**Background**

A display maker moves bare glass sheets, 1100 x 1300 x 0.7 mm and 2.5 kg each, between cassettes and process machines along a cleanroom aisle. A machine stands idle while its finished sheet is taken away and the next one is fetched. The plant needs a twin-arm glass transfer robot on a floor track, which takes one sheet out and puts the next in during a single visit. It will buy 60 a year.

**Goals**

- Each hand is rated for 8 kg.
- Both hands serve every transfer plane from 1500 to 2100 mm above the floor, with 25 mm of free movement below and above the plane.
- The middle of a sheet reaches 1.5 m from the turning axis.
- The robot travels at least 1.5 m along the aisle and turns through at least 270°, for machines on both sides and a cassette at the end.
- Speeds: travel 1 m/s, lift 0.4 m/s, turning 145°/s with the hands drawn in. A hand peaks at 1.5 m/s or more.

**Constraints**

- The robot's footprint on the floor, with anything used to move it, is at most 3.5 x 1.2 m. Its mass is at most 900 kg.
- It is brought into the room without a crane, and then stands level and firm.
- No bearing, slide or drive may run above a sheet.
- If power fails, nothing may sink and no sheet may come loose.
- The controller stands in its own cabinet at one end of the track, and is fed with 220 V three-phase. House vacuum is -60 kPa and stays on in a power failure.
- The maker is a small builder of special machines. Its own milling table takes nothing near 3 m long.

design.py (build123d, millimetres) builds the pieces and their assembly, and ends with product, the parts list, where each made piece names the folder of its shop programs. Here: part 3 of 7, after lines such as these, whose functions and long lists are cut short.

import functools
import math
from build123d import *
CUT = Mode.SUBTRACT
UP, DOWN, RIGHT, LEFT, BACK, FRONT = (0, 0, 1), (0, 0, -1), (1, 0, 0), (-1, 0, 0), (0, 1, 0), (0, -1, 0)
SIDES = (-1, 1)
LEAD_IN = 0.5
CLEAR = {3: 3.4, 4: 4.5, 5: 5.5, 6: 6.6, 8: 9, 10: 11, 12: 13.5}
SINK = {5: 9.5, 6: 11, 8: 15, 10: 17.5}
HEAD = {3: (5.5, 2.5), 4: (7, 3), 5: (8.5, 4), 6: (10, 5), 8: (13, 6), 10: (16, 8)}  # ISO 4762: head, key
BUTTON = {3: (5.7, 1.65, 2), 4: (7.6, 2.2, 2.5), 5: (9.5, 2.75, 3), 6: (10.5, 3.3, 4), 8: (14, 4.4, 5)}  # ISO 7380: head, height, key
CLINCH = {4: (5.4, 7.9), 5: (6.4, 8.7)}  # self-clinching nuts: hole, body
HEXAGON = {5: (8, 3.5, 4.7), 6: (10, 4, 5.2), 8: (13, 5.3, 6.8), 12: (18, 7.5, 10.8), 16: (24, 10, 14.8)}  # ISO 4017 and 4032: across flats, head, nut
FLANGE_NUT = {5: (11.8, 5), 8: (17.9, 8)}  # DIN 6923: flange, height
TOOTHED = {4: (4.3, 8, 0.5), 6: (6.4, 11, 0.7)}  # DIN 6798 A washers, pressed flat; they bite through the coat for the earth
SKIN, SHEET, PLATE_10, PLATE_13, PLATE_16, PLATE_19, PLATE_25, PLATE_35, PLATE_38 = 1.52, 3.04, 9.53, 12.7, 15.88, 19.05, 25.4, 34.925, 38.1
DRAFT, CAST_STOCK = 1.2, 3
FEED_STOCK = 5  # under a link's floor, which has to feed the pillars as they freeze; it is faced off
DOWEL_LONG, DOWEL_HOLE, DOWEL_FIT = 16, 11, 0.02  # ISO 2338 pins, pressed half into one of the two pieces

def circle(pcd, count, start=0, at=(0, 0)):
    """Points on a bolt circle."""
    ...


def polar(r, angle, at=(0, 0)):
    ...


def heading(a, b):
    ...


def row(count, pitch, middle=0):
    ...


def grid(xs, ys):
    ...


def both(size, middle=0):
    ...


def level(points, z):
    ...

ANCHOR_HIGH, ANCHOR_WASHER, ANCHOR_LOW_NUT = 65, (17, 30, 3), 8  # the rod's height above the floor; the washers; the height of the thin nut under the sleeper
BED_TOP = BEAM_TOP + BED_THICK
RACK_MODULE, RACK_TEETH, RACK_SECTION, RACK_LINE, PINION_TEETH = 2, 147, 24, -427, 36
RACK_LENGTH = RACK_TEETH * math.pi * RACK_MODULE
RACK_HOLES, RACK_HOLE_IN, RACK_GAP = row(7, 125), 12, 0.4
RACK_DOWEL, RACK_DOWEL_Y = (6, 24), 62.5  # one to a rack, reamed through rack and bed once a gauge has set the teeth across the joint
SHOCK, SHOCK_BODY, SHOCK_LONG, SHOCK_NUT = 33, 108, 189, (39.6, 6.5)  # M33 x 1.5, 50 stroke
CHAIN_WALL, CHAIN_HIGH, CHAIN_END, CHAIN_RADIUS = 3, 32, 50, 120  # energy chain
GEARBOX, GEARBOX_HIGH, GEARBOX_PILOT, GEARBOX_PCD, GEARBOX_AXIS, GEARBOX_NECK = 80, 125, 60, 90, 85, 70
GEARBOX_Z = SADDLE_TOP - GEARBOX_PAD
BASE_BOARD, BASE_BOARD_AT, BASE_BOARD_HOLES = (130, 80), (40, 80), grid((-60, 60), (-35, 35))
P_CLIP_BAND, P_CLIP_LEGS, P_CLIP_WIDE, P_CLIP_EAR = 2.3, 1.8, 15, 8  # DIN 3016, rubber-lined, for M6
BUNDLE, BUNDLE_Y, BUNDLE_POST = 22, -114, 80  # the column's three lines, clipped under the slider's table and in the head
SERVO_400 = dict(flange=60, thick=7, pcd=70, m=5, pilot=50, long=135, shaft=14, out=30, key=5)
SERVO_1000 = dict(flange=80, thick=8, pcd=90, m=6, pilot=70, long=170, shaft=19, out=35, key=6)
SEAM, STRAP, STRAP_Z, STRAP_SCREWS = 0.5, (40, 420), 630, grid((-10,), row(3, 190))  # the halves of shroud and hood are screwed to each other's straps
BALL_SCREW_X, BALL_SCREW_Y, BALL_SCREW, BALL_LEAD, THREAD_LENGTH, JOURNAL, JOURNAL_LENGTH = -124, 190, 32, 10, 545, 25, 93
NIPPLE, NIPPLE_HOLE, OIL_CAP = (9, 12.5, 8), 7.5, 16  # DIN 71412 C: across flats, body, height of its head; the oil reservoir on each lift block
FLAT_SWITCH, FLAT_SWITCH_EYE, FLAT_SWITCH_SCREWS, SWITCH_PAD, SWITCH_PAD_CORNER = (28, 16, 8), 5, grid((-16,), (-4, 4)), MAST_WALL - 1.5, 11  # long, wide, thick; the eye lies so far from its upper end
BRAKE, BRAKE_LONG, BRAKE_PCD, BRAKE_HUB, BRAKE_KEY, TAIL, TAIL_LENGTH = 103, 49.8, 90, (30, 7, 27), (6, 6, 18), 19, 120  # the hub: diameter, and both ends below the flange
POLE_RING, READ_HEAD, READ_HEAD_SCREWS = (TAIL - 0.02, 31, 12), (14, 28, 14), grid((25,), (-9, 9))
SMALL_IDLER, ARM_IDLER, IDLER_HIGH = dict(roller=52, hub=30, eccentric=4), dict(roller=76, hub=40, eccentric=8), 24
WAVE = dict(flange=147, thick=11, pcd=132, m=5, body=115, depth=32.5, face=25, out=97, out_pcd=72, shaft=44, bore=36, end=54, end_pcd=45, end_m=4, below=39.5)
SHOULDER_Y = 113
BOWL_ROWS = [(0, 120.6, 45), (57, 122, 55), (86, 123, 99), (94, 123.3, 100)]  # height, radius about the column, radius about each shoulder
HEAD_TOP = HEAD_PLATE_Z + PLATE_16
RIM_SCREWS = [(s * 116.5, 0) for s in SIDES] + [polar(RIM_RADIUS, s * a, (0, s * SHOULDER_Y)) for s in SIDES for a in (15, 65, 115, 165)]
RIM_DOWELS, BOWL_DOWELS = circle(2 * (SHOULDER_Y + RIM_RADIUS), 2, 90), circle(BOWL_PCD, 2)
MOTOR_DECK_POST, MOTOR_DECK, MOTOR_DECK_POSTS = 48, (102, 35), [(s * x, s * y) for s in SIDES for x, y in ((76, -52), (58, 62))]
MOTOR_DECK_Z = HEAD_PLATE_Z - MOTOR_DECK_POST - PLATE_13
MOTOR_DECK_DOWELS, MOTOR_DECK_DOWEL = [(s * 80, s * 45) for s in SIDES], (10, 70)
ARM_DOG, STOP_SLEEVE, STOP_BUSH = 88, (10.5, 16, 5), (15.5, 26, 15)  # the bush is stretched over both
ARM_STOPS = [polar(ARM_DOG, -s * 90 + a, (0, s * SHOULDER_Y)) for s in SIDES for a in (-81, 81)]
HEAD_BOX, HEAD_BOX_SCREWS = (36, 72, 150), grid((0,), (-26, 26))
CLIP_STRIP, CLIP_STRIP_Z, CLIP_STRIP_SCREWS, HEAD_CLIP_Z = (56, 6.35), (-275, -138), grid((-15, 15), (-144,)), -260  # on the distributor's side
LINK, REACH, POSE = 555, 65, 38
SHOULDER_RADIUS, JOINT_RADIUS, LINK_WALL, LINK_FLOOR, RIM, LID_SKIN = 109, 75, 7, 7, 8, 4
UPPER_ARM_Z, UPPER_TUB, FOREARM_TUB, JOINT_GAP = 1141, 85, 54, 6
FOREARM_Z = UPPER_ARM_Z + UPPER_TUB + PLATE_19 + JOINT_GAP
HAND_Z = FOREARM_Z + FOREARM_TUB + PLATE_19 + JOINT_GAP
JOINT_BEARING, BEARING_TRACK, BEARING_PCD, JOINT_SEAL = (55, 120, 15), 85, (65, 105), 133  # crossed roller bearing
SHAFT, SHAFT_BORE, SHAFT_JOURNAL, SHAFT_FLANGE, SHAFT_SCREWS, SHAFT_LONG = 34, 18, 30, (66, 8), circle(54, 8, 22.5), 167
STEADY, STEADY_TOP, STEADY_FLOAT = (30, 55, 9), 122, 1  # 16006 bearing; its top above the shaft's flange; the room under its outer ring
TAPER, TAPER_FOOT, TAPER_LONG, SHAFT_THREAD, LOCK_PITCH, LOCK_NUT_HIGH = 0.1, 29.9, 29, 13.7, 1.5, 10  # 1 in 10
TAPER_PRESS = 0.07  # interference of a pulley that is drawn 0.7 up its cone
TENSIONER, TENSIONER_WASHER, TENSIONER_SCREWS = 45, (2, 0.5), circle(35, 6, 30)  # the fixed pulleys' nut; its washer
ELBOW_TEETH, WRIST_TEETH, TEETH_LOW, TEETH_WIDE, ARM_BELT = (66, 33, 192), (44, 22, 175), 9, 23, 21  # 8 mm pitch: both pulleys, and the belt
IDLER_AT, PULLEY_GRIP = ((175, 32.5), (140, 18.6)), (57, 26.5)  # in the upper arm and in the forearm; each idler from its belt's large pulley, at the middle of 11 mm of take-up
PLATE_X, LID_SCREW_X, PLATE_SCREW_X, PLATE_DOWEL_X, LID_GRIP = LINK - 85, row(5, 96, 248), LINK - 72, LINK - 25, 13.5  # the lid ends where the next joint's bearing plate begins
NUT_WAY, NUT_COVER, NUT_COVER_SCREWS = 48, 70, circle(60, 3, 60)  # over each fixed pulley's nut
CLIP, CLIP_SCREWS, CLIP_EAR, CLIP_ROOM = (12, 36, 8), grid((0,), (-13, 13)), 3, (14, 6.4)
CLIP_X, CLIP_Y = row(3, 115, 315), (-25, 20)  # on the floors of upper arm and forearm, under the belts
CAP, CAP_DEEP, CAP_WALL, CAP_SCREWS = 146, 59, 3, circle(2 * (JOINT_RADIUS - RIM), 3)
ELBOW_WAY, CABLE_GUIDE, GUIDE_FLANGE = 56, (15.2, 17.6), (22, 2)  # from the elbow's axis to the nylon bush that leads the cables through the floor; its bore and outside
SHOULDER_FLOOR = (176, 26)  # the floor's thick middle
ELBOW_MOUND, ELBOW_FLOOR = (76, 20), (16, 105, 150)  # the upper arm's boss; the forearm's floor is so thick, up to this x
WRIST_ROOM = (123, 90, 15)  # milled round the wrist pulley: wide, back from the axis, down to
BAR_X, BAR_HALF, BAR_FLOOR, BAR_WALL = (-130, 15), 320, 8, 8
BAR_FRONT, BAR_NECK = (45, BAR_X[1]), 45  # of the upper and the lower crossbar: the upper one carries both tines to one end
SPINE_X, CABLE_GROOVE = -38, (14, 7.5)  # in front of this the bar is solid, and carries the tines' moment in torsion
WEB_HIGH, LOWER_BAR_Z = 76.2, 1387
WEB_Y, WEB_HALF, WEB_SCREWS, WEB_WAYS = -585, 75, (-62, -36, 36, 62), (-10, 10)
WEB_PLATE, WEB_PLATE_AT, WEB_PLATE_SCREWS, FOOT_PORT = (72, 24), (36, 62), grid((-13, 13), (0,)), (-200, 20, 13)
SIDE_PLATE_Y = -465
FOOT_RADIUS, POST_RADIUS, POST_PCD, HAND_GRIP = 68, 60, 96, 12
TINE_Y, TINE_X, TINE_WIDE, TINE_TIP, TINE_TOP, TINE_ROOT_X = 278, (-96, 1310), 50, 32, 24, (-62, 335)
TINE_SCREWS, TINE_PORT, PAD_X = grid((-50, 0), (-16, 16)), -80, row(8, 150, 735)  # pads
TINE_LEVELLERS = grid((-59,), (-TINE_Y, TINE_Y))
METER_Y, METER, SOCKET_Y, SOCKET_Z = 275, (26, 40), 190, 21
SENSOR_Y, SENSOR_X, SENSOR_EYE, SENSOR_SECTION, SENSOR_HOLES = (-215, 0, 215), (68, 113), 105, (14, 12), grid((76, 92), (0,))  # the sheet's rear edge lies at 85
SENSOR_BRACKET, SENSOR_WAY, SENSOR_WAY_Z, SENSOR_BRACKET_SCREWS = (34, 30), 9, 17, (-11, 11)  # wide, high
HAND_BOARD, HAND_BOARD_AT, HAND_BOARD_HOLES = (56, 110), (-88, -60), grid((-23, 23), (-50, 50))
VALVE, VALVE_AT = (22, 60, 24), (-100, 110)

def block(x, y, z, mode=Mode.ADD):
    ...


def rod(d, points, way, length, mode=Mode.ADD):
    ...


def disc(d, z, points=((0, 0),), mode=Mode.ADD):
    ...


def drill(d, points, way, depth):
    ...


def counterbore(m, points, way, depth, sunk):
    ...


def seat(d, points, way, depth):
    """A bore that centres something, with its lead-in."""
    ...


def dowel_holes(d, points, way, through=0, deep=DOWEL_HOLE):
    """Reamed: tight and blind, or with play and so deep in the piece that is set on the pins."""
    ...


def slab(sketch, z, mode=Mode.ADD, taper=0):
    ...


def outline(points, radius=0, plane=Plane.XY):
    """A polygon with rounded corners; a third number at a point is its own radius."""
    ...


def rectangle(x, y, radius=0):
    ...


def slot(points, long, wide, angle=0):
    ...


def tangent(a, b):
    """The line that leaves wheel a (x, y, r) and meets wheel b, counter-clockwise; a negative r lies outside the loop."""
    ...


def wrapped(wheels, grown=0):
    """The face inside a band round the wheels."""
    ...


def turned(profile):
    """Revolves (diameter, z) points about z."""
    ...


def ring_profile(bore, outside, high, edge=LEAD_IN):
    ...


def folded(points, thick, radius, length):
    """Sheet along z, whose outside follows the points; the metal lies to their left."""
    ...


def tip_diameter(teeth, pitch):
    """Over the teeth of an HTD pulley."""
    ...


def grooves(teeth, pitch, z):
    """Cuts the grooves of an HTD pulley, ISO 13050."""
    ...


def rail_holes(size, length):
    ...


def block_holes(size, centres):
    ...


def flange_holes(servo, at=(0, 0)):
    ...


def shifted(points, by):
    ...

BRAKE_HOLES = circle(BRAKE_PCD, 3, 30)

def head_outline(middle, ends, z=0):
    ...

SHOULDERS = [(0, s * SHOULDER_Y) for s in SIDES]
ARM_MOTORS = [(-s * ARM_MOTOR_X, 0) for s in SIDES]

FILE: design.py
def make_head_plate():
    """A spanner reaches its bolts under the arms: it lifts off with both arms and their drives."""
    through = (0, PLATE_16)
    with BuildPart() as plate:
        slab(head_outline(*BOWL_ROWS[-1][1:]), through)
        seat(WAVE["body"], level(SHOULDERS, PLATE_16), DOWN, PLATE_16)
        disc(5, through, [p for at in SHOULDERS for p in circle(WAVE["pcd"], 12, 0, at)], CUT)
        disc(6, through, MOTOR_DECK_POSTS, CUT)
        disc(10, through, ARM_STOPS, CUT)
        dowel_holes(MOTOR_DECK_DOWEL[0], level(MOTOR_DECK_DOWELS, 0), UP, deep=PLATE_16)
        dowel_holes(4, level(RIM_DOWELS, 0), UP, DOWEL_HOLE)
        disc(CLEAR[5], through, RIM_SCREWS, CUT)
    return plate.part


def make_motor_deck():
    """Hangs under the head plate with both arm motors, and holds the two fixed shoulder shafts."""
    through = (0, PLATE_13)
    with BuildPart() as deck:
        slab(head_outline(*MOTOR_DECK), through)
        seat(SHAFT, level(SHOULDERS, 0), UP, PLATE_13)
        disc(SERVO_400["pilot"] + 2, through, ARM_MOTORS, CUT)  # the motors shift by 1 either way to tighten their belts
        disc(CLEAR[5] + 2, through, [p for at in ARM_MOTORS for p in flange_holes(SERVO_400, at)], CUT)
        disc(6, through, [p for at in SHOULDERS for p in shifted(SHAFT_SCREWS, at)], CUT)
        disc(CLEAR[6], through, MOTOR_DECK_POSTS, CUT)
        dowel_holes(MOTOR_DECK_DOWEL[0], level(MOTOR_DECK_DOWELS, 0), UP, PLATE_13)
        disc(CLEAR[4], through, HEAD_BOX_SCREWS, CUT)
    return deck.part


def make_clip_strip():
    """Hangs from the head's distributor, and takes the weight and twist of the column's lines off their plugs; y is its height."""
    with BuildPart() as strip:
        slab(rectangle(both(CLIP_STRIP[0]), CLIP_STRIP_Z, 4), (0, CLIP_STRIP[1]))
        disc(CLEAR[4], (0, CLIP_STRIP[1]), CLIP_STRIP_SCREWS, CUT)
        disc(6, (0, CLIP_STRIP[1]), [(BUNDLE / 2 + P_CLIP_EAR, HEAD_CLIP_Z)], CUT)
    return strip.part


# ======== Arms. A link lies along x from its inner joint, with its underside on z = 0
def link_outline(radius, grown=0):
    return wrapped([(0, 0, radius), (LINK, 0, JOINT_RADIUS)], grown)


def flanks(radius, xs):
    """Points on both long sides of a link's rim."""
    (x0, y0), (x1, y1) = tangent((0, 0, radius - RIM), (LINK, 0, JOINT_RADIUS - RIM))
    return [(x, s * (y0 + (y1 - y0) * (x - x0) / (x1 - x0))) for x in xs for s in SIDES]


def lid_screws(radius):
    return flanks(radius, LID_SCREW_X) + [polar(radius - RIM, a) for a in (-120, 120, 180)]


def plate_screws(radius):
    return flanks(radius, [PLATE_SCREW_X]) + [polar(JOINT_RADIUS - RIM, a, (LINK, 0)) for a in (-70, 0, 70)]


def plate_dowels(radius):
    """A round pin and a diamond pin."""
    return flanks(radius, [PLATE_DOWEL_X])


UPPER_IDLER, FOREARM_IDLER = IDLER_AT[0], (LINK - IDLER_AT[1][0], -IDLER_AT[1][1])
SHOULDER_BOSS, ELBOW_BOSS = MOTOR_DECK_Z + STEADY_TOP - UPPER_ARM_Z, UPPER_ARM_Z + STEADY_TOP - FOREARM_Z
UPPER_TEETH_Z, FOREARM_TEETH_Z = SHOULDER_BOSS + TEETH_LOW, ELBOW_BOSS + TEETH_LOW


def tub(radius, high, thick_floor=None):
    """An open casting with a pillar for each screw and pin of its lid and plate, and stock on rim and underside."""
    top, pillars = high + CAST_STOCK, lid_screws(radius) + plate_screws(radius) + plate_dowels(radius)
    with BuildSketch() as room:
        add(link_outline(radius, -LINK_WALL))
        with Locations(*pillars):
            Circle(RIM - 1, mode=CUT)
        fillet([v for v in room.vertices() if min(math.dist((v.X, v.Y), p) for p in pillars) < RIM], 6)
    with BuildPart() as hollow:
        slab(room.sketch, (top, LINK_FLOOR), taper=DRAFT)
        fillet(hollow.faces().sort_by(Axis.Z)[0].edges(), 3)
        if thick_floor:
            thick, flat, end = thick_floor
            extrude(outline([(-radius, 0), (end, 0), (end, LINK_FLOOR), (flat, thick), (-radius, thick)], plane=Plane.XZ), radius, both=True, mode=CUT)
    slab(link_outline(radius), (top, -FEED_STOCK), taper=DRAFT)
    add(hollow.part, mode=CUT)


def mound(d, high, at):
    """A cast boss on a link's floor, with a flared foot."""
    rise = high - LINK_FLOOR
    with BuildPart() as boss:
        revolve(outline([(0, -1), (d / 2 + 4, -1), (d / 2 + 4, 0), (d / 2 + 0.1 * rise, min(3, rise - 1)), (d / 2, rise), (0, rise)], plane=Plane.XZ), Axis.Z)
    with Locations((*at, LINK_FLOOR)):
        add(boss.part)


def face_off(high, pads):
    """Mills rim, underside and the tops of the bosses."""
    block((-200, LINK + 200), both(400), (0, high), Mode.INTERSECT)
    for d, z, at in pads:
        disc(d + 2, (z, z + 2 * CAST_STOCK), [at], CUT)


def idler_screw(at):
    """Off the idler's centre, toward the link's middle."""
    return at[0] + math.copysign(ARM_IDLER["eccentric"], LINK / 2 - at[0]), at[1]


UPPER_PADS = [(92, SHOULDER_BOSS, (0, 0)), (ARM_IDLER["hub"] + 2, UPPER_TEETH_Z + (TEETH_WIDE - IDLER_HIGH) / 2, idler_screw(UPPER_IDLER))]
FOREARM_PADS = [(84, ELBOW_BOSS, (0, 0)), (ARM_IDLER["hub"] + 2, FOREARM_TEETH_Z + (TEETH_WIDE - IDLER_HIGH) / 2, idler_screw(FOREARM_IDLER))]
CAP_HOLES = shifted(CAP_SCREWS, (LINK, 0))
WRIST_POCKET = outline([(LINK - WRIST_ROOM[1], s * WRIST_ROOM[0] / 2, 12) for s in SIDES] + [(LINK + WRIST_ROOM[0] / 2, -s * WRIST_ROOM[0] / 2, WRIST_ROOM[0] / 2 - 0.1) for s in SIDES])


def tub_holes(radius, high, idler_pad, clip_y):
    """For the lid and the bearing plate, the idler and the cables' clips."""
    drill(5, level(lid_screws(radius) + plate_screws(radius), high), DOWN, 16)
    dowel_holes(4, level(plate_dowels(radius), high), DOWN)
    drill(8, level([idler_pad[2]], idler_pad[1]), DOWN, 18.5)
    disc(4, (0, LINK_FLOOR), [p for x in CLIP_X for p in shifted(CLIP_SCREWS, (x, clip_y))], CUT)


@functools.cache
def upper_arm_casting():
    with BuildPart() as casting:
        tub(SHOULDER_RADIUS, UPPER_TUB)
        mound(*SHOULDER_FLOOR, (0, 0))
        mound(24, SHOULDER_FLOOR[1] - 2, (-ARM_DOG, 0))
        mound(*ELBOW_MOUND, (LINK, 0))
        for d, z, at in UPPER_PADS:
            mound(d, z + CAST_STOCK, at)
        for at in CAP_HOLES[1:]:
            mound(14, 18, at)
    return casting.part

def make_upper_arm():
    """Bolted on the output of a size 32 strain wave unit: 12 x M5 on 72, pilot 97."""
    face = HEAD_TOP + WAVE["face"] - UPPER_ARM_Z
    with BuildPart() as arm:
        add(upper_arm_casting())
        face_off(UPPER_TUB, UPPER_PADS)
        disc(WAVE["flange"] + 5, (0, face - 2), mode=CUT)
        seat(WAVE["out"], [(0, 0, face - 2)], UP, 2)
        disc(SHAFT + 4, (0, SHOULDER_BOSS), mode=CUT)
        seat(STEADY[1], [(0, 0, SHOULDER_BOSS)], DOWN, STEADY[2] + STEADY_FLOAT)
        disc(CLEAR[5], (face, SHOULDER_BOSS), circle(WAVE["out_pcd"], 12), CUT)
        seat(SHAFT, [(LINK, 0, 0)], UP, ELBOW_MOUND[1])
        drill(6, level(shifted(SHAFT_SCREWS, (LINK, 0)), 0), UP, 17)
        drill(4, level(CAP_HOLES, 0), UP, 12)
        drill(10, [(-ARM_DOG, 0, 0)], UP, 19)
        drill(CABLE_GUIDE[1] + 0.4, [(LINK - ELBOW_WAY, 0, 0)], UP, 16)
        tub_holes(SHOULDER_RADIUS, UPPER_TUB, UPPER_PADS[1], CLIP_Y[0])
    return arm.part


def make_cable_guide():
    (bore, outside), flange, top = CABLE_GUIDE, GUIDE_FLANGE[0], LINK_FLOOR + GUIDE_FLANGE[1]
    with BuildPart() as bush:
        turned([(bore, -1), (outside, -1), (outside, LINK_FLOOR), (flange, LINK_FLOOR), (flange, top), (bore + 3, top), (bore, top - 1.5)])
    return bush.part


@functools.cache
def forearm_casting():
    with BuildPart() as casting:
        tub(JOINT_RADIUS, FOREARM_TUB, ELBOW_FLOOR)
        d, z, at = FOREARM_PADS[1]
        mound(d, z + CAST_STOCK, at)
    return casting.part


def bearing_foot(at, grip):
    """Stands on the inner ring of a joint bearing, clear of the outer one, centred by the pulley's spigot. The seal's lip runs in the relief."""
    with BuildSketch() as relief:
        with Locations(at):
            Circle(JOINT_SEAL / 2 + 2.5)
            Circle(BEARING_TRACK / 2 - 4, mode=CUT)
    slab(relief.sketch, (0, 1), CUT)
    seat(JOINT_BEARING[0], level([at], 0), UP, 2.5)
    disc(CLEAR[5], (0, grip), circle(BEARING_PCD[0], 8, 22.5, at), CUT)


def make_forearm():
    with BuildPart() as arm:
        add(forearm_casting())
        face_off(FOREARM_TUB, FOREARM_PADS)
        bearing_foot((0, 0), ELBOW_BOSS)
        seat(STEADY[1], [(0, 0, ELBOW_BOSS)], DOWN, ELBOW_BOSS - LEAD_IN)
        slab(WRIST_POCKET, (WRIST_ROOM[2], FOREARM_TUB), CUT)
        tub_holes(JOINT_RADIUS, FOREARM_TUB, FOREARM_PADS[1], CLIP_Y[1])
    return arm.part


BEARING_SEAT = PLATE_19 + JOINT_GAP - JOINT_BEARING[2]


def bearing_plate(radius):
    """Closes the link's outer end, and seats the next joint's bearing: 120 H7, 8 x M5 on 105."""
    slab(link_outline(radius) & rectangle((PLATE_X, 2 * LINK), both(LINK)), (0, PLATE_19))
    seat(JOINT_BEARING[1], [(LINK, 0, PLATE_19)], DOWN, PLATE_19 - BEARING_SEAT)
    disc(BEARING_TRACK + 7, (0, BEARING_SEAT), [(LINK, 0)], CUT)
    disc(5, (0, BEARING_SEAT), circle(BEARING_PCD[1], 8, 22.5, (LINK, 0)), CUT)
    counterbore(5, level(plate_screws(radius), PLATE_19), DOWN, PLATE_19, PLATE_19 - LID_GRIP)
    dowel_holes(4, level(plate_dowels(radius), 0), UP, DOWEL_HOLE)


def make_elbow_plate():
    with BuildPart() as plate:
        bearing_plate(SHOULDER_RADIUS)
    return plate.part


def make_wrist_plate():
    with BuildPart() as plate:
        bearing_plate(JOINT_RADIUS)
    return plate.part


def link_lid(radius):
    """Closes the link into a box once its belt is laid and tightened, and carries nothing. The joint is then set square, and the fixed pulley locked through the hole."""
    end = PLATE_X - SEAM
    slab(link_outline(radius) & rectangle((-LINK, end), both(LINK)), (0, PLATE_19))
    with BuildSketch() as pocket:
        add(link_outline(radius, -2 * RIM) & rectangle((-LINK, end - 2 * RIM), both(LINK)))
        fillet(pocket.vertices().group_by(Axis.X)[-1], 12)
    slab(pocket.sketch, (0, PLATE_19 - LID_SKIN), CUT)
    disc(NUT_WAY, (0, PLATE_19), mode=CUT)
    disc(4, (0, PLATE_19), NUT_COVER_SCREWS, CUT)
    counterbore(5, level(lid_screws(radius), PLATE_19), DOWN, PLATE_19, PLATE_19 - LID_GRIP)


def make_upper_arm_lid():
    with BuildPart() as lid:
        link_lid(SHOULDER_RADIUS)
    return lid.part


def make_forearm_lid():
    with BuildPart() as lid:
        link_lid(JOINT_RADIUS)
    return lid.part


def make_nut_cover():
    with BuildPart() as cover:
        disc(NUT_COVER, (0, SKIN))
        disc(CLEAR[4], (0, SKIN), NUT_COVER_SCREWS, CUT)
    return cover.part


def make_elbow_cap():
    """Covers the cables' turn under the elbow. Its screws lie in three grooves"""
    with BuildPart() as cap:
        disc(CAP, (-CAP_DEEP, 0))
        fillet(cap.edges().filter_by(GeomType.CIRCLE).sort_by(Axis.Z)[0], 4)
        with BuildSketch() as room:
            Circle(CAP / 2 - CAP_WALL)
            with PolarLocations(JOINT_RADIUS - RIM + 5, 3):
                SlotCenterToCenter(10, 11 + 2 * CAP_WALL, mode=CUT)
        slab(room.sketch, (CAP_WALL - CAP_DEEP, 0), CUT)
        with BuildSketch() as flutes:
            with PolarLocations(JOINT_RADIUS - RIM + 5, 3):
                SlotCenterToCenter(10, 11)
        slab(flutes.sketch, (-CAP_DEEP, -5), CUT)
        disc(CLEAR[4], (-5, 0), CAP_SCREWS, CUT)
    return cap.part


def taper(z):
    """Diameter of the shaft's cone, so far above the steady bearing."""
    return TAPER_FOOT - TAPER * z


FIXED_PULLEY_TOP, TAPER_TOP, PRESSED_JOURNAL = TEETH_LOW + TEETH_WIDE, STEADY_TOP + TAPER_LONG, SHAFT_JOURNAL + 0.01  # k5
SHAFT_PROFILE = [(SHAFT_BORE + 3, -SHAFT_FLANGE[1]), (SHAFT_FLANGE[0], -SHAFT_FLANGE[1]), (SHAFT_FLANGE[0], 0), (SHAFT - 0.03, 0), (SHAFT - 0.03, STEADY_TOP - STEADY[2] - 0.5), (SHAFT - 1.03, STEADY_TOP - STEADY[2]),
                 (PRESSED_JOURNAL, STEADY_TOP - STEADY[2]), (PRESSED_JOURNAL, STEADY_TOP), (taper(0.5), STEADY_TOP + 0.5), (taper(TAPER_LONG), TAPER_TOP), (JOURNAL, TAPER_TOP), (JOURNAL, SHAFT_LONG - 1), (JOURNAL - 2, SHAFT_LONG),
                 (SHAFT_BORE + 3, SHAFT_LONG), (SHAFT_BORE, SHAFT_LONG - 1.5), (SHAFT_BORE, 1.5 - SHAFT_FLANGE[1])]


def make_hollow_shaft():
    """Holds a pulley still inside the next link. A tensioning nut, M25 x 1.5, draws it onto the cone at any angle: 40 kN hold 400 N m without play, and the flange's eight M6 hold 420."""
    with BuildPart() as shaft:
        turned(SHAFT_PROFILE)
        disc(CLEAR[6], (-SHAFT_FLANGE[1], 0), SHAFT_SCREWS, CUT)
    return shaft.part


def fixed_pulley_profile(teeth):
    tips, top = tip_diameter(teeth, 8), FIXED_PULLEY_TOP
    mouth, neck = (taper(z) - TAPER_PRESS for z in (1.5, top))
    return [(mouth + 1, 1), (44, 1), (44, TEETH_LOW - 2), (tips + 5, TEETH_LOW - 2), (tips + 5, TEETH_LOW), (tips, TEETH_LOW), (tips, top - 1), (tips - 2, top), (neck, top), (mouth, 1.5)]


def fixed_pulley(teeth):
    turned(fixed_pulley_profile(teeth))
    grooves(teeth, 8, (TEETH_LOW, FIXED_PULLEY_TOP))


def make_shoulder_pulley():
    with BuildPart() as pulley:
        fixed_pulley(ELBOW_TEETH[0])
    return pulley.part


def make_forearm_pulley():
    with BuildPart() as pulley:
        fixed_pulley(WRIST_TEETH[1])
    return pulley.part


SPIGOT, SPIGOT_HIGH, HUB, PULLEY_BORE, WRIST_RECESS = JOINT_BEARING[0] - 0.02, JOINT_BEARING[2] + 2, 76, 37, 90
ELBOW_DROP, WRIST_DROP = UPPER_TUB + BEARING_SEAT - UPPER_TEETH_Z, FOREARM_TUB + BEARING_SEAT - FOREARM_TEETH_Z
PULLEY_TOP = [(HUB, 0), (SPIGOT, 0), (SPIGOT, SPIGOT_HIGH - 0.5), (SPIGOT - 1, SPIGOT_HIGH), (PULLEY_BORE + 2, SPIGOT_HIGH), (PULLEY_BORE, SPIGOT_HIGH - 1)]
ELBOW_TIPS, WRIST_TIPS = tip_diameter(ELBOW_TEETH[1], 8), tip_diameter(WRIST_TEETH[0], 8)
ELBOW_FLANGE, WRIST_FLANGE = TEETH_WIDE - ELBOW_DROP, TEETH_WIDE - WRIST_DROP
ELBOW_PULLEY_PROFILE = [(PULLEY_BORE, -PULLEY_GRIP[0]), (ELBOW_TIPS, -PULLEY_GRIP[0]), (ELBOW_TIPS, ELBOW_FLANGE), (ELBOW_TIPS + 5, ELBOW_FLANGE), (ELBOW_TIPS + 5, -17), (HUB, -17), *PULLEY_TOP]
WRIST_PULLEY_PROFILE = [(PULLEY_BORE, -PULLEY_GRIP[1]), (WRIST_RECESS, -PULLEY_GRIP[1]), (WRIST_RECESS, -WRIST_DROP), (WRIST_TIPS, -WRIST_DROP), (WRIST_TIPS, WRIST_FLANGE), (WRIST_TIPS + 5, WRIST_FLANGE),
                        (WRIST_TIPS + 5, WRIST_FLANGE + 2), (HUB, WRIST_FLANGE + 2), *PULLEY_TOP]


def hung_pulley(profile, teeth, z):
    """Hangs under a joint bearing's inner ring. Its eight screws enter the ring's threads from below, those of the next link from above."""
    turned(profile)
    grooves(teeth, 8, z)
    disc(CLEAR[5], (z[0], 0), circle(BEARING_PCD[0], 8, 22.5), CUT)


def make_elbow_pulley():
    with BuildPart() as pulley:
        hung_pulley(ELBOW_PULLEY_PROFILE, ELBOW_TEETH[1], (-PULLEY_GRIP[0], ELBOW_FLANGE))
    return pulley.part


def make_wrist_pulley():
    with BuildPart() as pulley:
        hung_pulley(WRIST_PULLEY_PROFILE, WRIST_TEETH[0], (-WRIST_DROP, WRIST_FLANGE))
    return pulley.part


def make_elbow_flange():
    """Under the elbow pulley, on its screws; keeps the belt from running down."""
    with BuildPart() as flange:
        disc(ELBOW_TIPS + 5, (-SKIN, 0))
        disc(PULLEY_BORE, (-SKIN, 0), mode=CUT)
        disc(CLEAR[5], (-SKIN, 0), circle(BEARING_PCD[0], 8, 22.5), CUT)
    return flange.part


CUP_WALL, CUP_DEEP = 2, WRIST_DROP - PULLEY_GRIP[1]
WRIST_FLANGE_PROFILE = [(PULLEY_BORE, 0), (PULLEY_BORE, -CUP_WALL), (WRIST_RECESS - 6, -CUP_WALL), (WRIST_RECESS - 6, -CUP_DEEP - CUP_WALL), (WRIST_TIPS + 5, -CUP_DEEP - CUP_WALL), (WRIST_TIPS + 5, -CUP_DEEP),
                        (WRIST_RECESS - 0.2, -CUP_DEEP), (WRIST_RECESS - 0.2, -1), (WRIST_RECESS - 2.2, 0)]


def make_wrist_flange():
    """The same for the wrist pulley; the screws' heads lie in its cup, above the cables."""
    with BuildPart() as flange:
        turned(WRIST_FLANGE_PROFILE)
        disc(CLEAR[5], (-CUP_WALL, 0), circle(BEARING_PCD[0], 8, 22.5), CUT)
    return flange.part


# ======== Hands
UPPER_WRIST, LOWER_WRIST = (0, -SHOULDER_Y), (0, SHOULDER_Y)
WEB_MIDDLE = WEB_Y + PLATE_25 / 2
FOOT_LID_SCREWS = grid((-42, 42), (-180, -360, -540)) + [(0, -62)]


def foot_outline(end, inset=0):
    with BuildSketch() as sketch:
        with Locations(UPPER_WRIST):
            Circle(FOOT_RADIUS - inset)
        add(outline([(-FOOT_RADIUS + inset, -SHOULDER_Y), (-WEB_HALF + inset, WEB_Y + PLATE_25 + inset), (-WEB_HALF + inset, end + inset), (WEB_HALF - inset, end + inset), (WEB_HALF - inset, WEB_Y + PLATE_25 + inset), (FOOT_RADIUS - inset, -SHOULDER_Y)] if end < WEB_MIDDLE else
                    [(-FOOT_RADIUS + inset, -SHOULDER_Y), (-WEB_HALF + inset, end + inset), (WEB_HALF - inset, end + inset), (FOOT_RADIUS - inset, -SHOULDER_Y)]))
    return sketch.sketch


def make_bracket_foot():
    """Reaches out from the wrist past the lower sheet's edge; the hand's cables lie in its trough."""
    with BuildPart() as foot:
        slab(foot_outline(WEB_Y), (0, PLATE_38))
        with BuildSketch() as trough:
            with Locations(UPPER_WRIST):
                Circle(42)
            add(rectangle((-26, 26), (WEB_Y + 4, -SHOULDER_Y), 8))
        slab(trough.sketch, (HAND_GRIP, PLATE_38), CUT)
        bearing_foot(UPPER_WRIST, HAND_GRIP)
        disc(PULLEY_BORE, (0, HAND_GRIP), [UPPER_WRIST], CUT)
        drill(8, level(grid(WEB_SCREWS, (WEB_MIDDLE,)), PLATE_38), DOWN, 28)
        drill(4, level(FOOT_LID_SCREWS, PLATE_38), DOWN, 10)
        drill(FOOT_PORT[2], [(-WEB_HALF, *FOOT_PORT[:2])], RIGHT, WEB_HALF)
    return foot.part


def make_foot_lid():
    with BuildPart() as lid:
        slab(foot_outline(WEB_Y + PLATE_25, 1), (0, SKIN))
        disc(CLEAR[4], (0, SKIN), FOOT_LID_SCREWS, CUT)
    return lid.part


def make_bracket_web():
    with BuildPart() as web:
        block(both(2 * WEB_HALF), both(PLATE_25), (0, WEB_HIGH))
        disc(CLEAR[8], (0, WEB_HIGH), grid(WEB_SCREWS, (0,)), CUT)
        disc(15, (0, WEB_HIGH), grid(WEB_WAYS, (0,)), CUT)  # cable and vacuum tube
        drill(3, [(x, -PLATE_25 / 2, z) for x, z in shifted(WEB_PLATE_SCREWS, WEB_PLATE_AT)], BACK, 10)
    return web.part


def make_web_plate():
    """The bright plate on the web's outer face, and that on the back of the upper crossbar's neck."""
    with BuildPart() as plate:
        slab(rectangle(*map(both, WEB_PLATE), 3), (0, SKIN))
        disc(CLEAR[3], (0, SKIN), WEB_PLATE_SCREWS, CUT)
    return plate.part


WRIST_POST_HIGH = LOWER_BAR_Z - HAND_Z
WRIST_POST_PROFILE = [(PULLEY_BORE, 2.5), (JOINT_BEARING[0], 2.5), (JOINT_BEARING[0], 0.5), (JOINT_BEARING[0] + 1, 0), (BEARING_TRACK - 8, 0), (BEARING_TRACK - 8, 1), (2 * FOOT_RADIUS, 1), (2 * FOOT_RADIUS, 5), (2 * POST_RADIUS, 5),
                      (2 * POST_RADIUS, WRIST_POST_HIGH), (80, WRIST_POST_HIGH), (80, HAND_GRIP), (PULLEY_BORE, HAND_GRIP)]


def make_wrist_post():
    with BuildPart() as post:
        turned(WRIST_POST_PROFILE)
        disc(CLEAR[5], (0, HAND_GRIP), circle(BEARING_PCD[0], 8, 22.5), CUT)
        drill(6, level(circle(POST_PCD, 6), WRIST_POST_HIGH), DOWN, 17)
    return post.part


TINE_SEAT_X, WRIST_WAY, WRIST_CHANNEL = -66, 50, 24
UPPER_LID_SCREWS, LOWER_LID_SCREWS = (grid((BAR_X[0] + 4,), (-230, -80, 80, 230)) + grid((front - 4,), (-110, 30)) + grid((-58,), (-311, 311)) + more for front, more in zip(BAR_FRONT, (grid((-36, 38), (-380, -545)), [])))
NECK_SLANT = heading((-BAR_NECK, -BAR_HALF), (-WEB_HALF, WEB_Y + PLATE_25))
SIDE_PLATE_FACE = Plane((*polar(-BAR_HALF - SIDE_PLATE_Y, NECK_SLANT, (-BAR_NECK, -BAR_HALF)), PLATE_38 / 2), (*polar(1, NECK_SLANT), 0), (*polar(1, NECK_SLANT - 90), 0))
METER_SCREWS = [(BAR_X[0] + 17, s * METER_Y + y) for s in SIDES for y in (-15, 15)]
VALVE_SCREWS = shifted(grid((0,), (-22, 22)), VALVE_AT)
SOCKETS = [(BAR_X[0], s * SOCKET_Y, SOCKET_Z) for s in SIDES]


def bar_outline(upper, inset=0):
    """The upper crossbar runs on to the bracket's web; the lower one has a round ear over its wrist."""
    x0, x1, half = BAR_X[0] + inset, BAR_FRONT[not upper] - inset, BAR_HALF - inset
    if upper:
        web, end = WEB_HALF - inset, WEB_Y + inset
        return outline([(x0, half), (x0, -half), (-BAR_NECK + inset, -half, 10 + inset), (-web, WEB_Y + PLATE_25, 0), (-web, end, 0), (web, end, 0), (web, WEB_Y + PLATE_25, 0), (x1, -half, 20), (x1, half)], 4 - inset)
    with BuildSketch() as sketch:
        add(rectangle((x0, x1), (-half, half), 4 - inset))
        with Locations(LOWER_WRIST):
            Circle(POST_RADIUS + 2 - inset)
        fillet([v for v in sketch.vertices() if abs(v.X - x1) < 0.01 and 0 < v.Y < 200], 10 + inset)
    return sketch.sketch


def crossbar(upper):
    x0, x1, end, inner, room = BAR_X[0] + BAR_WALL, SPINE_X, BAR_HALF - BAR_WALL - 10, TINE_Y - 40, (BAR_FLOOR, PLATE_38)
    front = BAR_FRONT[not upper]
    slab(bar_outline(upper), (0, PLATE_38))
    slab(outline([(x0, -end), (TINE_SEAT_X, -end), (TINE_SEAT_X, -inner), (x1, -inner), (x1, inner), (TINE_SEAT_X, inner), (TINE_SEAT_X, end), (x0, end)], 6), room, CUT)
    for s in SIDES:
        slab(rectangle((TINE_X[0] - 6, front + 20), both(TINE_WIDE + 0.4, s * TINE_Y), 6), (0, TINE_TOP), CUT)
        block((BAR_X[0], x0 + 6), both(METER[1] + 0.4, s * METER_Y), room, CUT)
        disc(5, (TINE_TOP, PLATE_38), shifted(TINE_SCREWS, (0, s * TINE_Y)), CUT)
    drill(SENSOR_WAY, [(front, y, SENSOR_WAY_Z) for y in SENSOR_Y], LEFT, front - x1)
    drill(4, [(front, y + v, SENSOR_WAY_Z) for y in SENSOR_Y for v in SENSOR_BRACKET_SCREWS], LEFT, 12)
    disc(3, (0, BAR_FLOOR), METER_SCREWS + VALVE_SCREWS + shifted(HAND_BOARD_HOLES, HAND_BOARD_AT), CUT)
    disc(6, (TINE_TOP, PLATE_38), TINE_LEVELLERS, CUT)  # a set screw on each tine's tail lifts its tip
    drill(12, SOCKETS, RIGHT, BAR_WALL)
    drill(4, level(UPPER_LID_SCREWS if upper else LOWER_LID_SCREWS, PLATE_38), DOWN, 10)


GROOVE_PATH = [(0, WEB_Y + 65), (0, -368), (-25, -BAR_HALF), (-25, -245), (SPINE_X - 8, -205)]  # from the web, between the near tine's screws, to the trough


def make_upper_crossbar():
    with BuildPart() as bar:
        crossbar(True)
        slab(rectangle((-24, 24), (WEB_Y + 4, GROOVE_PATH[0][1]), 8), (BAR_FLOOR, PLATE_38), CUT)
        for a, b in zip(GROOVE_PATH, GROOVE_PATH[1:]):
            slab(slot([((a[0] + b[0]) / 2, (a[1] + b[1]) / 2)], math.dist(a, b), CABLE_GROOVE[0], heading(a, b)), (PLATE_38 - CABLE_GROOVE[1], PLATE_38), CUT)
        disc(15, (0, BAR_FLOOR), grid(WEB_WAYS, (WEB_MIDDLE,)), CUT)
        counterbore(8, level(grid(WEB_SCREWS, (WEB_MIDDLE,)), PLATE_38), DOWN, PLATE_38, 9)
        drill(3, [SIDE_PLATE_FACE.from_local_coords(p) for p in level(WEB_PLATE_SCREWS, 0)], -SIDE_PLATE_FACE.z_dir, 10)
    return bar.part


def make_lower_crossbar():
    with BuildPart() as bar:
        crossbar(False)
        block((SPINE_X, 0), both(WRIST_CHANNEL, LOWER_WRIST[1]), (BAR_FLOOR, PLATE_38), CUT)
        disc(WRIST_WAY, (0, PLATE_38), [LOWER_WRIST], CUT)
        disc(CLEAR[6], (0, BAR_FLOOR), circle(POST_PCD, 6, 0, LOWER_WRIST), CUT)
        disc(SINK[8], (BAR_FLOOR, PLATE_38), circle(POST_PCD, 6, 0, LOWER_WRIST), CUT)
    return bar.part


SENSOR_BRACKET_SECTION = [(BAR_X[1], SENSOR_BRACKET[1]), (BAR_X[1], 0), (SENSOR_X[1], 0)]


def make_sensor_bracket():
    """Holds a sensor out past the wrist's ear and the web, under the sheet; y is its height."""
    middle = SENSOR_BRACKET[0] / 2
    with BuildPart() as bracket:
        folded(SENSOR_BRACKET_SECTION, SHEET, SHEET, SENSOR_BRACKET[0])
        drill(SENSOR_WAY, [(BAR_X[1], SENSOR_WAY_Z, middle)], RIGHT, SHEET)
        drill(CLEAR[4], [(BAR_X[1], SENSOR_WAY_Z, middle + v) for v in SENSOR_BRACKET_SCREWS], RIGHT, SHEET)
        drill(3, [(x, 0, middle) for x, _ in SENSOR_HOLES], BACK, SHEET)
    return bracket.part


def make_upper_bar_lid():
    with BuildPart() as lid:
        slab(bar_outline(True, 0.3), (0, SKIN))
        disc(CLEAR[4], (0, SKIN), UPPER_LID_SCREWS, CUT)
    return lid.part


def make_lower_bar_lid():
    with BuildPart() as lid:
        slab(bar_outline(False, 0.3), (0, SKIN))
        disc(CLEAR[4], (0, SKIN), LOWER_LID_SCREWS, CUT)
    return lid.part


def bare_board(size, holes):
    slab(rectangle(both(size[0]), both(size[1]), 2), (0, 1.6))
    disc(3.2, (0, 1.6), holes, CUT)


def make_base_board():
    with BuildPart() as board:
        bare_board(BASE_BOARD, BASE_BOARD_HOLES)
    return board.part


def make_hand_board():
    with BuildPart() as board:
        bare_board(HAND_BOARD, HAND_BOARD_HOLES)
    return board.part


def hexagon(across):
    return outline(circle(across / math.cos(math.pi / 6), 6))


def shank(m, length):
    return [(0, -length), (m - 1, -length), (m, 0.5 - length), (m, 0)]


@functools.cache
def make_cap_screw(m, length):
    head, key = HEAD[m]
    with BuildPart() as screw:
        turned([*shank(m, length), (head, 0), (head, m), (0, m)])
        slab(hexagon(key), (0.45 * m, m), CUT)
    return screw.part


@functools.cache
def make_button_screw(m, length):
    head, high, key = BUTTON[m]
    with BuildPart() as screw:
        turned([*shank(m, length), (head, 0), (head, 0.25 * high), (0.62 * head, high), (0, high)])
        slab(hexagon(key), (0.35 * high, high), CUT)
    return screw.part


def make_hexagon_bolt(m, length):
    with BuildPart() as bolt:
        turned([*shank(m, length), (0, 0)])
        slab(hexagon(HEXAGON[m][0]), (0, HEXAGON[m][1]))
    return bolt.part


def make_nut(m, thin=False):
    high = m / 2 if thin else HEXAGON[m][2]
    with BuildPart() as nut:
        slab(hexagon(HEXAGON[m][0]), (0, high))
        disc(m, (0, high), mode=CUT)
    return nut.part


def make_flange_nut(m):
    flange, high = FLANGE_NUT[m]
    with BuildPart() as nut:
        slab(hexagon(HEXAGON[m][0]), (0, high))
        disc(flange, (0, 1))
        disc(m, (0, high), mode=CUT)
    return nut.part


def make_toothed_washer(m):
    """Its teeth are drawn plain"""
    bore, outside, thick = TOOTHED[m]
    with BuildPart() as washer:
        disc(outside, (0, thick))
        disc(bore, (0, thick), mode=CUT)
    return washer.part


def make_earth_stud():
    """Pressed into the sheet, flush with its far face."""
    with BuildPart() as stud:
        turned([(0, 0), (6, 0), (6, 11.4), (4.8, 12), (0, 12)])
    return stud.part


def make_clinch_nut(m):
    hole, body = CLINCH[m]
    with BuildPart() as nut:
        turned([(m, -0.9), (hole, -0.9), (hole, 0), (body, 0), (body, 2), (m, 2)])
    return nut.part


def make_set_screw(m, length):
    with BuildPart() as screw:
        turned([*shank(m, length), (0, 0)])
        slab(hexagon(m / 2), (-length / 2, 0), CUT)
    return screw.part


def make_dowel(d, long):
    with BuildPart() as pin:
        turned([(0, 0), (0.8 * d, 0), (d, 0.1 * d), (d, long - 0.1 * d), (0.8 * d, long), (0, long)])
    return pin.part


def make_diamond_pin(d):
    """Its upper half bears only on two lands, at -x and +x, and so takes up an error in the pins' distance along y."""
    with BuildPart() as pin:
        add(make_dowel(d, DOWEL_LONG))
        slab(rectangle(both(2 * d), both(2 * d)) - outline([(0.7 * d, 0), (0, 0.38 * d), (-0.7 * d, 0), (0, -0.38 * d)]), (DOWEL_LONG / 2, DOWEL_LONG), CUT)
    return pin.part


def make_ring(bore, outside, high):
    """Washer, spacer, seal or bearing ring."""
    with BuildPart() as ring:
        turned(ring_profile(bore, outside, high, 0.3))
    return ring.part


RING_SHARE = 0.32  # of a ball bearing's section


def make_inner_ring(bore, outside, high):
    return make_ring(bore, bore + RING_SHARE * (outside - bore), high)


def make_outer_ring(bore, outside, high):
    with BuildPart() as ring:
        turned(ring_profile(bore + RING_SHARE * (outside - bore) + 0.1, outside, high, 0.3))
        for z in (0, high - 0.5):  # the shields lie below the faces
            disc(outside - RING_SHARE * (outside - bore), (z, z + 0.5), mode=CUT)
    return ring.part


def ball_row(d):
    return [(d, STEADY[2] / 2 - 2), (d + 4, STEADY[2] / 2), (d, STEADY[2] / 2 + 2)]


def make_steady_inner_ring():
    """The balls, which carry the floating outer ring, are drawn as a rib"""
    with BuildPart() as ring:
        add(make_inner_ring(*STEADY))
        turned(ball_row(STEADY[0] + RING_SHARE * (STEADY[1] - STEADY[0]) - 0.2))
    return ring.part


def make_steady_outer_ring():
    with BuildPart() as ring:
        add(make_outer_ring(*STEADY))
        revolve(outline([(d / 2, z) for d, z in ball_row(STEADY[0] + RING_SHARE * (STEADY[1] - STEADY[0]))], plane=Plane.XZ), Axis.Z, mode=CUT)
    return ring.part


def make_joint_seal():
    """A V-ring, drawn as it sits: stretched from a bore of 108 over the bearing's outer ring. Its lip is pressed against the next link."""
    bore, face = JOINT_BEARING[1] - 0.04, JOINT_GAP + 1
    with BuildPart() as seal:
        turned([(bore, 0), (JOINT_SEAL - 3, 0), (JOINT_SEAL, 3), (bore + 3, 3.5), (JOINT_SEAL, face - 0.3), (JOINT_SEAL, face + 0.5), (JOINT_SEAL - 2, face + 0.5), (bore, 4.5)])
    return seal.part


def make_key(wide, high, long):
    """DIN 6885 A; x is outward."""
    with BuildPart() as key:
        extrude(Plane.YZ * slot([(0, 0)], long - wide, wide, 90), high)
    return key.part


def make_lock_nut():
    with BuildPart() as nut:
        turned([(JOURNAL, 0), (38, 0), (38, LOCK_NUT_HIGH - 2), (34, LOCK_NUT_HIGH), (JOURNAL, LOCK_NUT_HIGH)])
        with PolarLocations(19, 4):
            Box(4, 5, 30, mode=CUT)
    return nut.part


def make_tensioning_nut():
    """Spun on by hand; a straight key beside the cables then sets six thrust screws against its washer, at 7 N m. Drawn in one piece"""
    washer, low = TENSIONER_WASHER[0], sum(TENSIONER_WASHER)
    top = low + LOCK_NUT_HIGH
    with BuildPart() as nut:
        disc(TENSIONER, (0, washer))
        disc(JOURNAL + 0.5, (0, washer), mode=CUT)
        disc(6, (washer, top + 1.5), TENSIONER_SCREWS)
        disc(TENSIONER, (low, top))
        disc(JOURNAL, (low, top), mode=CUT)
        for at in TENSIONER_SCREWS:
            slab(Pos(at) * hexagon(3), (top - 2, top + 1.5), CUT)
    return nut.part


def make_grease_nipple():
    """Its head points along x."""
    across, body, z = NIPPLE
    with BuildPart() as nipple:
        turned([*shank(6, 5.5), (0, 0)])
        slab(hexagon(across), (0, body))
        rod(5, [(0, 0, z)], RIGHT, 12)
        rod(6.5, [(8, 0, z)], RIGHT, 2)
    return nipple.part


def make_p_clip(d):
    """The bundle runs along y, and the screw stands at +x. Band and lining are drawn in one piece"""
    centre, ear = [(0, -P_CLIP_WIDE / 2, d / 2 + P_CLIP_BAND)], d / 2 + P_CLIP_EAR
    with BuildPart() as clip:
        slab(rectangle((-3, ear + 7), both(P_CLIP_WIDE), 2), (0, P_CLIP_LEGS))
        rod(d + 2 * P_CLIP_BAND - 0.2, centre, BACK, P_CLIP_WIDE)
        drill(d, centre, BACK, P_CLIP_WIDE)
        disc(6.4, (0, P_CLIP_LEGS), [(ear, 0)], CUT)
    return clip.part


def make_standoff(m, across, high, stud):
    with BuildPart() as post:
        slab(hexagon(across), (0, high))
        disc(m, (-stud, 0))
        drill(m, [(0, 0, high)], DOWN, min(2.5 * m, high - 1))
    return post.part


def make_buffer(d, high, m, stud):
    with BuildPart() as buffer:
        turned([(0, -stud), (m, -stud), (m, 0), (d, 0), (d, high - 1), (d - 2, high), (0, high)])
    return buffer.part


def make_levelling_foot():
    with BuildPart() as foot:
        turned([(0, 0), (56, 0), (56, 5), (26, 12), (16, 12), (16, 70), (0, 70)])
        slab(hexagon(10), (70, 80))
    return foot.part


def make_floor_anchor():
    """Drawn from the floor up; another 125 is bonded into the floor."""
    with BuildPart() as anchor:
        turned([(0, 0), (16, 0), (16, ANCHOR_HIGH - 1), (14, ANCHOR_HIGH), (0, ANCHOR_HIGH)])
    return anchor.part


def make_proximity_switch(long):
    """Senses toward -z."""
    with BuildPart() as switch:
        turned([(0, 0), (7, 0), (8, 0.5), (8, long - 2), (5, long), (0, long)])
    return switch.part


def make_flat_switch():
    """Its eye, on the origin, senses toward +z; the screws' heads lie below its face."""
    long, wide, thick = FLAT_SWITCH
    with BuildPart() as switch:
        slab(rectangle((FLAT_SWITCH_EYE - long, FLAT_SWITCH_EYE), both(wide), 1), (0, thick))
        disc(CLEAR[3], (0, thick), FLAT_SWITCH_SCREWS, CUT)
        disc(6, (thick - 3.5, thick), FLAT_SWITCH_SCREWS, CUT)
    return switch.part


def make_shock_absorber():
    """Its button lies on z = 0. The rod is drawn in one piece with the body"""
    front = SHOCK_BODY - SHOCK_LONG
    with BuildPart() as shock:
        turned([(0, -SHOCK_LONG), (SHOCK - 2, -SHOCK_LONG), (SHOCK, 1 - SHOCK_LONG), (SHOCK, front), (10, front), (10, -14), (25, -14), (25, 0), (0, 0)])
    return shock.part


def make_shock_nut():
    outside, high = SHOCK_NUT
    with BuildPart() as nut:
        turned([(SHOCK, 0), (outside, 0), (outside, high), (SHOCK, high)])
        with PolarLocations(outside / 2, 4):
            Box(3, 5, 3 * high, mode=CUT)
    return nut.part


def make_chain_end(inside, high, screws):
    """End bracket of an energy chain; y is its height, from the cables' floor."""
    with BuildPart() as end:
        block((inside[0] - CHAIN_WALL, inside[1] + CHAIN_WALL), (-CHAIN_WALL, high - CHAIN_WALL), both(CHAIN_END))
        block(inside, (0, high), both(CHAIN_END), CUT)
        drill(CLEAR[4], [(x, 0, y) for x, y in screws], FRONT, CHAIN_WALL)
    return end.part

def make_brake():
    """Flange on z = 0; its coil lies toward -z. Two are stacked, and hold 16 N m against the lift's 6.6. The armature is drawn in one piece with it"""
    hub, top, low = BRAKE_HUB
    with BuildPart() as brake:
        disc(BRAKE, (-BRAKE_LONG, 0))
        disc(hub + 2, (-BRAKE_LONG, 0), mode=CUT)
        disc(78, (-top - 7.2, 0.2 - top), mode=CUT)
        disc(CLEAR[5], (-BRAKE_LONG, 0), BRAKE_HOLES, CUT)
    return brake.part


def make_brake_rotor():
    hub, top, low = BRAKE_HUB
    with BuildPart() as rotor:
        disc(hub, (-low, -top))
        disc(77, (-top - 7, -top))
        keyed_bore(TAIL, BRAKE_KEY[0], (-low, -top))
    return rotor.part


def make_read_head():
    near = POLE_RING[1] / 2 + 0.5
    with BuildPart() as head:
        block((near, near + READ_HEAD[0]), both(READ_HEAD[1]), (0, READ_HEAD[2]))
        disc(CLEAR[3], (0, READ_HEAD[2]), READ_HEAD_SCREWS, CUT)
        disc(6, (READ_HEAD[2] - 3.5, READ_HEAD[2]), READ_HEAD_SCREWS, CUT)
    return head.part


def make_cable_clip():
    """A saddle over the arm cable and the vacuum tube."""
    with BuildPart() as clip:
        slab(rectangle(both(CLIP[0]), both(CLIP[1]), 3), (0, CLIP_EAR))
        block(both(CLIP[0]), both(CLIP_ROOM[0] + 3), (0, CLIP[2]))
        block(both(CLIP[0]), both(CLIP_ROOM[0]), (0, CLIP_ROOM[1]), CUT)
        disc(CLEAR[4], (0, CLIP_EAR), CLIP_SCREWS, CUT)
    return clip.part


def rail_section(size, play):
    w, n, h = size["w"] / 2 + play, size["waist"] / 2 + play, size["h"]
    half = [(w, -play), (w, 0.45 * h), (n, 0.58 * h), (n, 0.68 * h), (w, 0.8 * h), (w, h - 1 + play), (w - 1, h + play)]
    return outline(half + [(-y, z) for y, z in half[::-1]], plane=Plane.YZ)


def make_rail(size, length):
    with BuildPart() as rail:
        extrude(rail_section(size, 0), length / 2, both=True)
        holes = level(grid(rail_holes(size, length), (0,)), size["h"])
        drill(size["m"] + 1, holes, DOWN, size["h"])
        drill(size["head"], holes, DOWN, size["sink"])
    return rail.part


def make_rail_block(size, oil=0):
    """The lift's blocks carry an oil reservoir at +x, which feeds their balls."""
    with BuildPart() as carriage:
        block(both(size["steel"]), both(size["wide"]), (size["gap"], size["top"]))
        block((-size["long"] / 2, size["long"] / 2 + oil), both(size["wide"] - 2), (size["gap"], size["top"] - 1))  # end caps with wipers
        extrude(rail_section(size, 0.1), size["long"], both=True, mode=CUT)
        drill(size["m"], level(block_holes(size, [(0, 0)]), size["top"]), DOWN, size["deep"])
    return carriage.part


def make_rack():
    """Along y, teeth toward -x, pitch line on x = 0."""
    m, pitch, lean = RACK_MODULE, math.pi * RACK_MODULE, math.tan(math.radians(20))
    root, tip = pitch / 4 + 1.25 * m * lean - 0.05, pitch / 4 - m * lean - 0.05
    teeth = [p for y in row(RACK_TEETH, pitch) for p in ((1.25 * m, y - root), (-m, y - tip), (-m, y + tip), (1.25 * m, y + root))]
    half, back = (RACK_LENGTH - RACK_GAP) / 2, RACK_SECTION - m
    with BuildPart() as rack:
        slab(outline([(back, -half), (1.25 * m, -half), *teeth, (1.25 * m, half), (back, half)]), (0, RACK_SECTION))
        counterbore(6, level(grid((RACK_HOLE_IN,), RACK_HOLES), RACK_SECTION), DOWN, RACK_SECTION, 7)
        dowel_holes(RACK_DOWEL[0], [(RACK_HOLE_IN, RACK_DOWEL_Y, 0)], UP, RACK_SECTION)
    return rack.part


OUTPUT_SHAFT, PINION_FACE, PINION_HUB = 22, 22, (40, 14)
PINION_Z = BED_TOP + 2


def keyed_bore(bore, key, z):
    disc(bore, z, mode=CUT)
    block((0, bore / 2 + 0.45 * key), both(key), z, CUT)


def make_pinion():
    r = RACK_MODULE * PINION_TEETH / 2
    base, involute = r * math.cos(math.radians(20)), lambda a: math.degrees(math.tan(a) - a)
    flank = [(q, 90 / PINION_TEETH - 0.1 + involute(math.radians(20)) - involute(math.acos(min(base / q, 1)))) for q in (r - 1.25 * RACK_MODULE, r - RACK_MODULE / 2, r + RACK_MODULE / 4, r + RACK_MODULE)]
    with BuildPart() as pinion:
        slab(outline([polar(q, k * 360 / PINION_TEETH + a) for k in range(PINION_TEETH) for q, a in [(q, -a) for q, a in flank] + flank[::-1]]), (0, PINION_FACE))
        disc(PINION_HUB[0], (PINION_FACE, PINION_FACE + PINION_HUB[1]))
        keyed_bore(OUTPUT_SHAFT, 6, (0, 40))
        drill(6, [(0, 0, PINION_FACE + PINION_HUB[1] / 2)], BACK, PINION_HUB[0])
    return pinion.part


GEARBOX_MOTOR_HOLES = [(x, -GEARBOX_NECK, GEARBOX_AXIS + z) for x, z in flange_holes(SERVO_1000)]


def make_gearbox_housing():
    inlet = [(0, -GEARBOX_NECK, GEARBOX_AXIS)]
    with BuildPart() as box:
        slab(rectangle(both(GEARBOX), both(GEARBOX), 5), (0, 10))
        turned([(0, -5), (GEARBOX_PILOT, -5), (GEARBOX_PILOT, 0), (72, 0), (72, GEARBOX_HIGH - 4), (64, GEARBOX_HIGH), (0, GEARBOX_HIGH)])
        rod(52, inlet, BACK, GEARBOX_NECK - 10)
        block(both(GEARBOX), (-GEARBOX_NECK, 14 - GEARBOX_NECK), both(GEARBOX, GEARBOX_AXIS))
        disc(CLEAR[6], (0, 10), circle(GEARBOX_PCD, 4, 45), CUT)
        disc(OUTPUT_SHAFT + 0.1, (-5, GEARBOX_AXIS + 20), mode=CUT)
        drill(32.1, inlet, BACK, GEARBOX_NECK)
        drill(42.1, [(0, 39.9 - GEARBOX_NECK, GEARBOX_AXIS)], BACK, 8.2)
        drill(SERVO_1000["pilot"], inlet, BACK, 4)
        drill(6, GEARBOX_MOTOR_HOLES, BACK, 14)
    return box.part


def make_gearbox_output():
    low = PINION_Z - GEARBOX_Z
    with BuildPart() as shaft:
        disc(OUTPUT_SHAFT, (low, GEARBOX_AXIS + 19.9))
        block((0, OUTPUT_SHAFT / 2 + 2.5), both(6), (low + 2, low + 34))
    return shaft.part


def make_gearbox_input():
    """In the motor's coordinates."""
    with BuildPart() as sleeve:
        disc(32, (5, GEARBOX_NECK - OUTPUT_SHAFT / 2 - 1))
        disc(42, (40, 48))  # its bearing
        keyed_bore(SERVO_1000["shaft"], SERVO_1000["key"], (5, SERVO_1000["out"] + 1))
    return sleeve.part
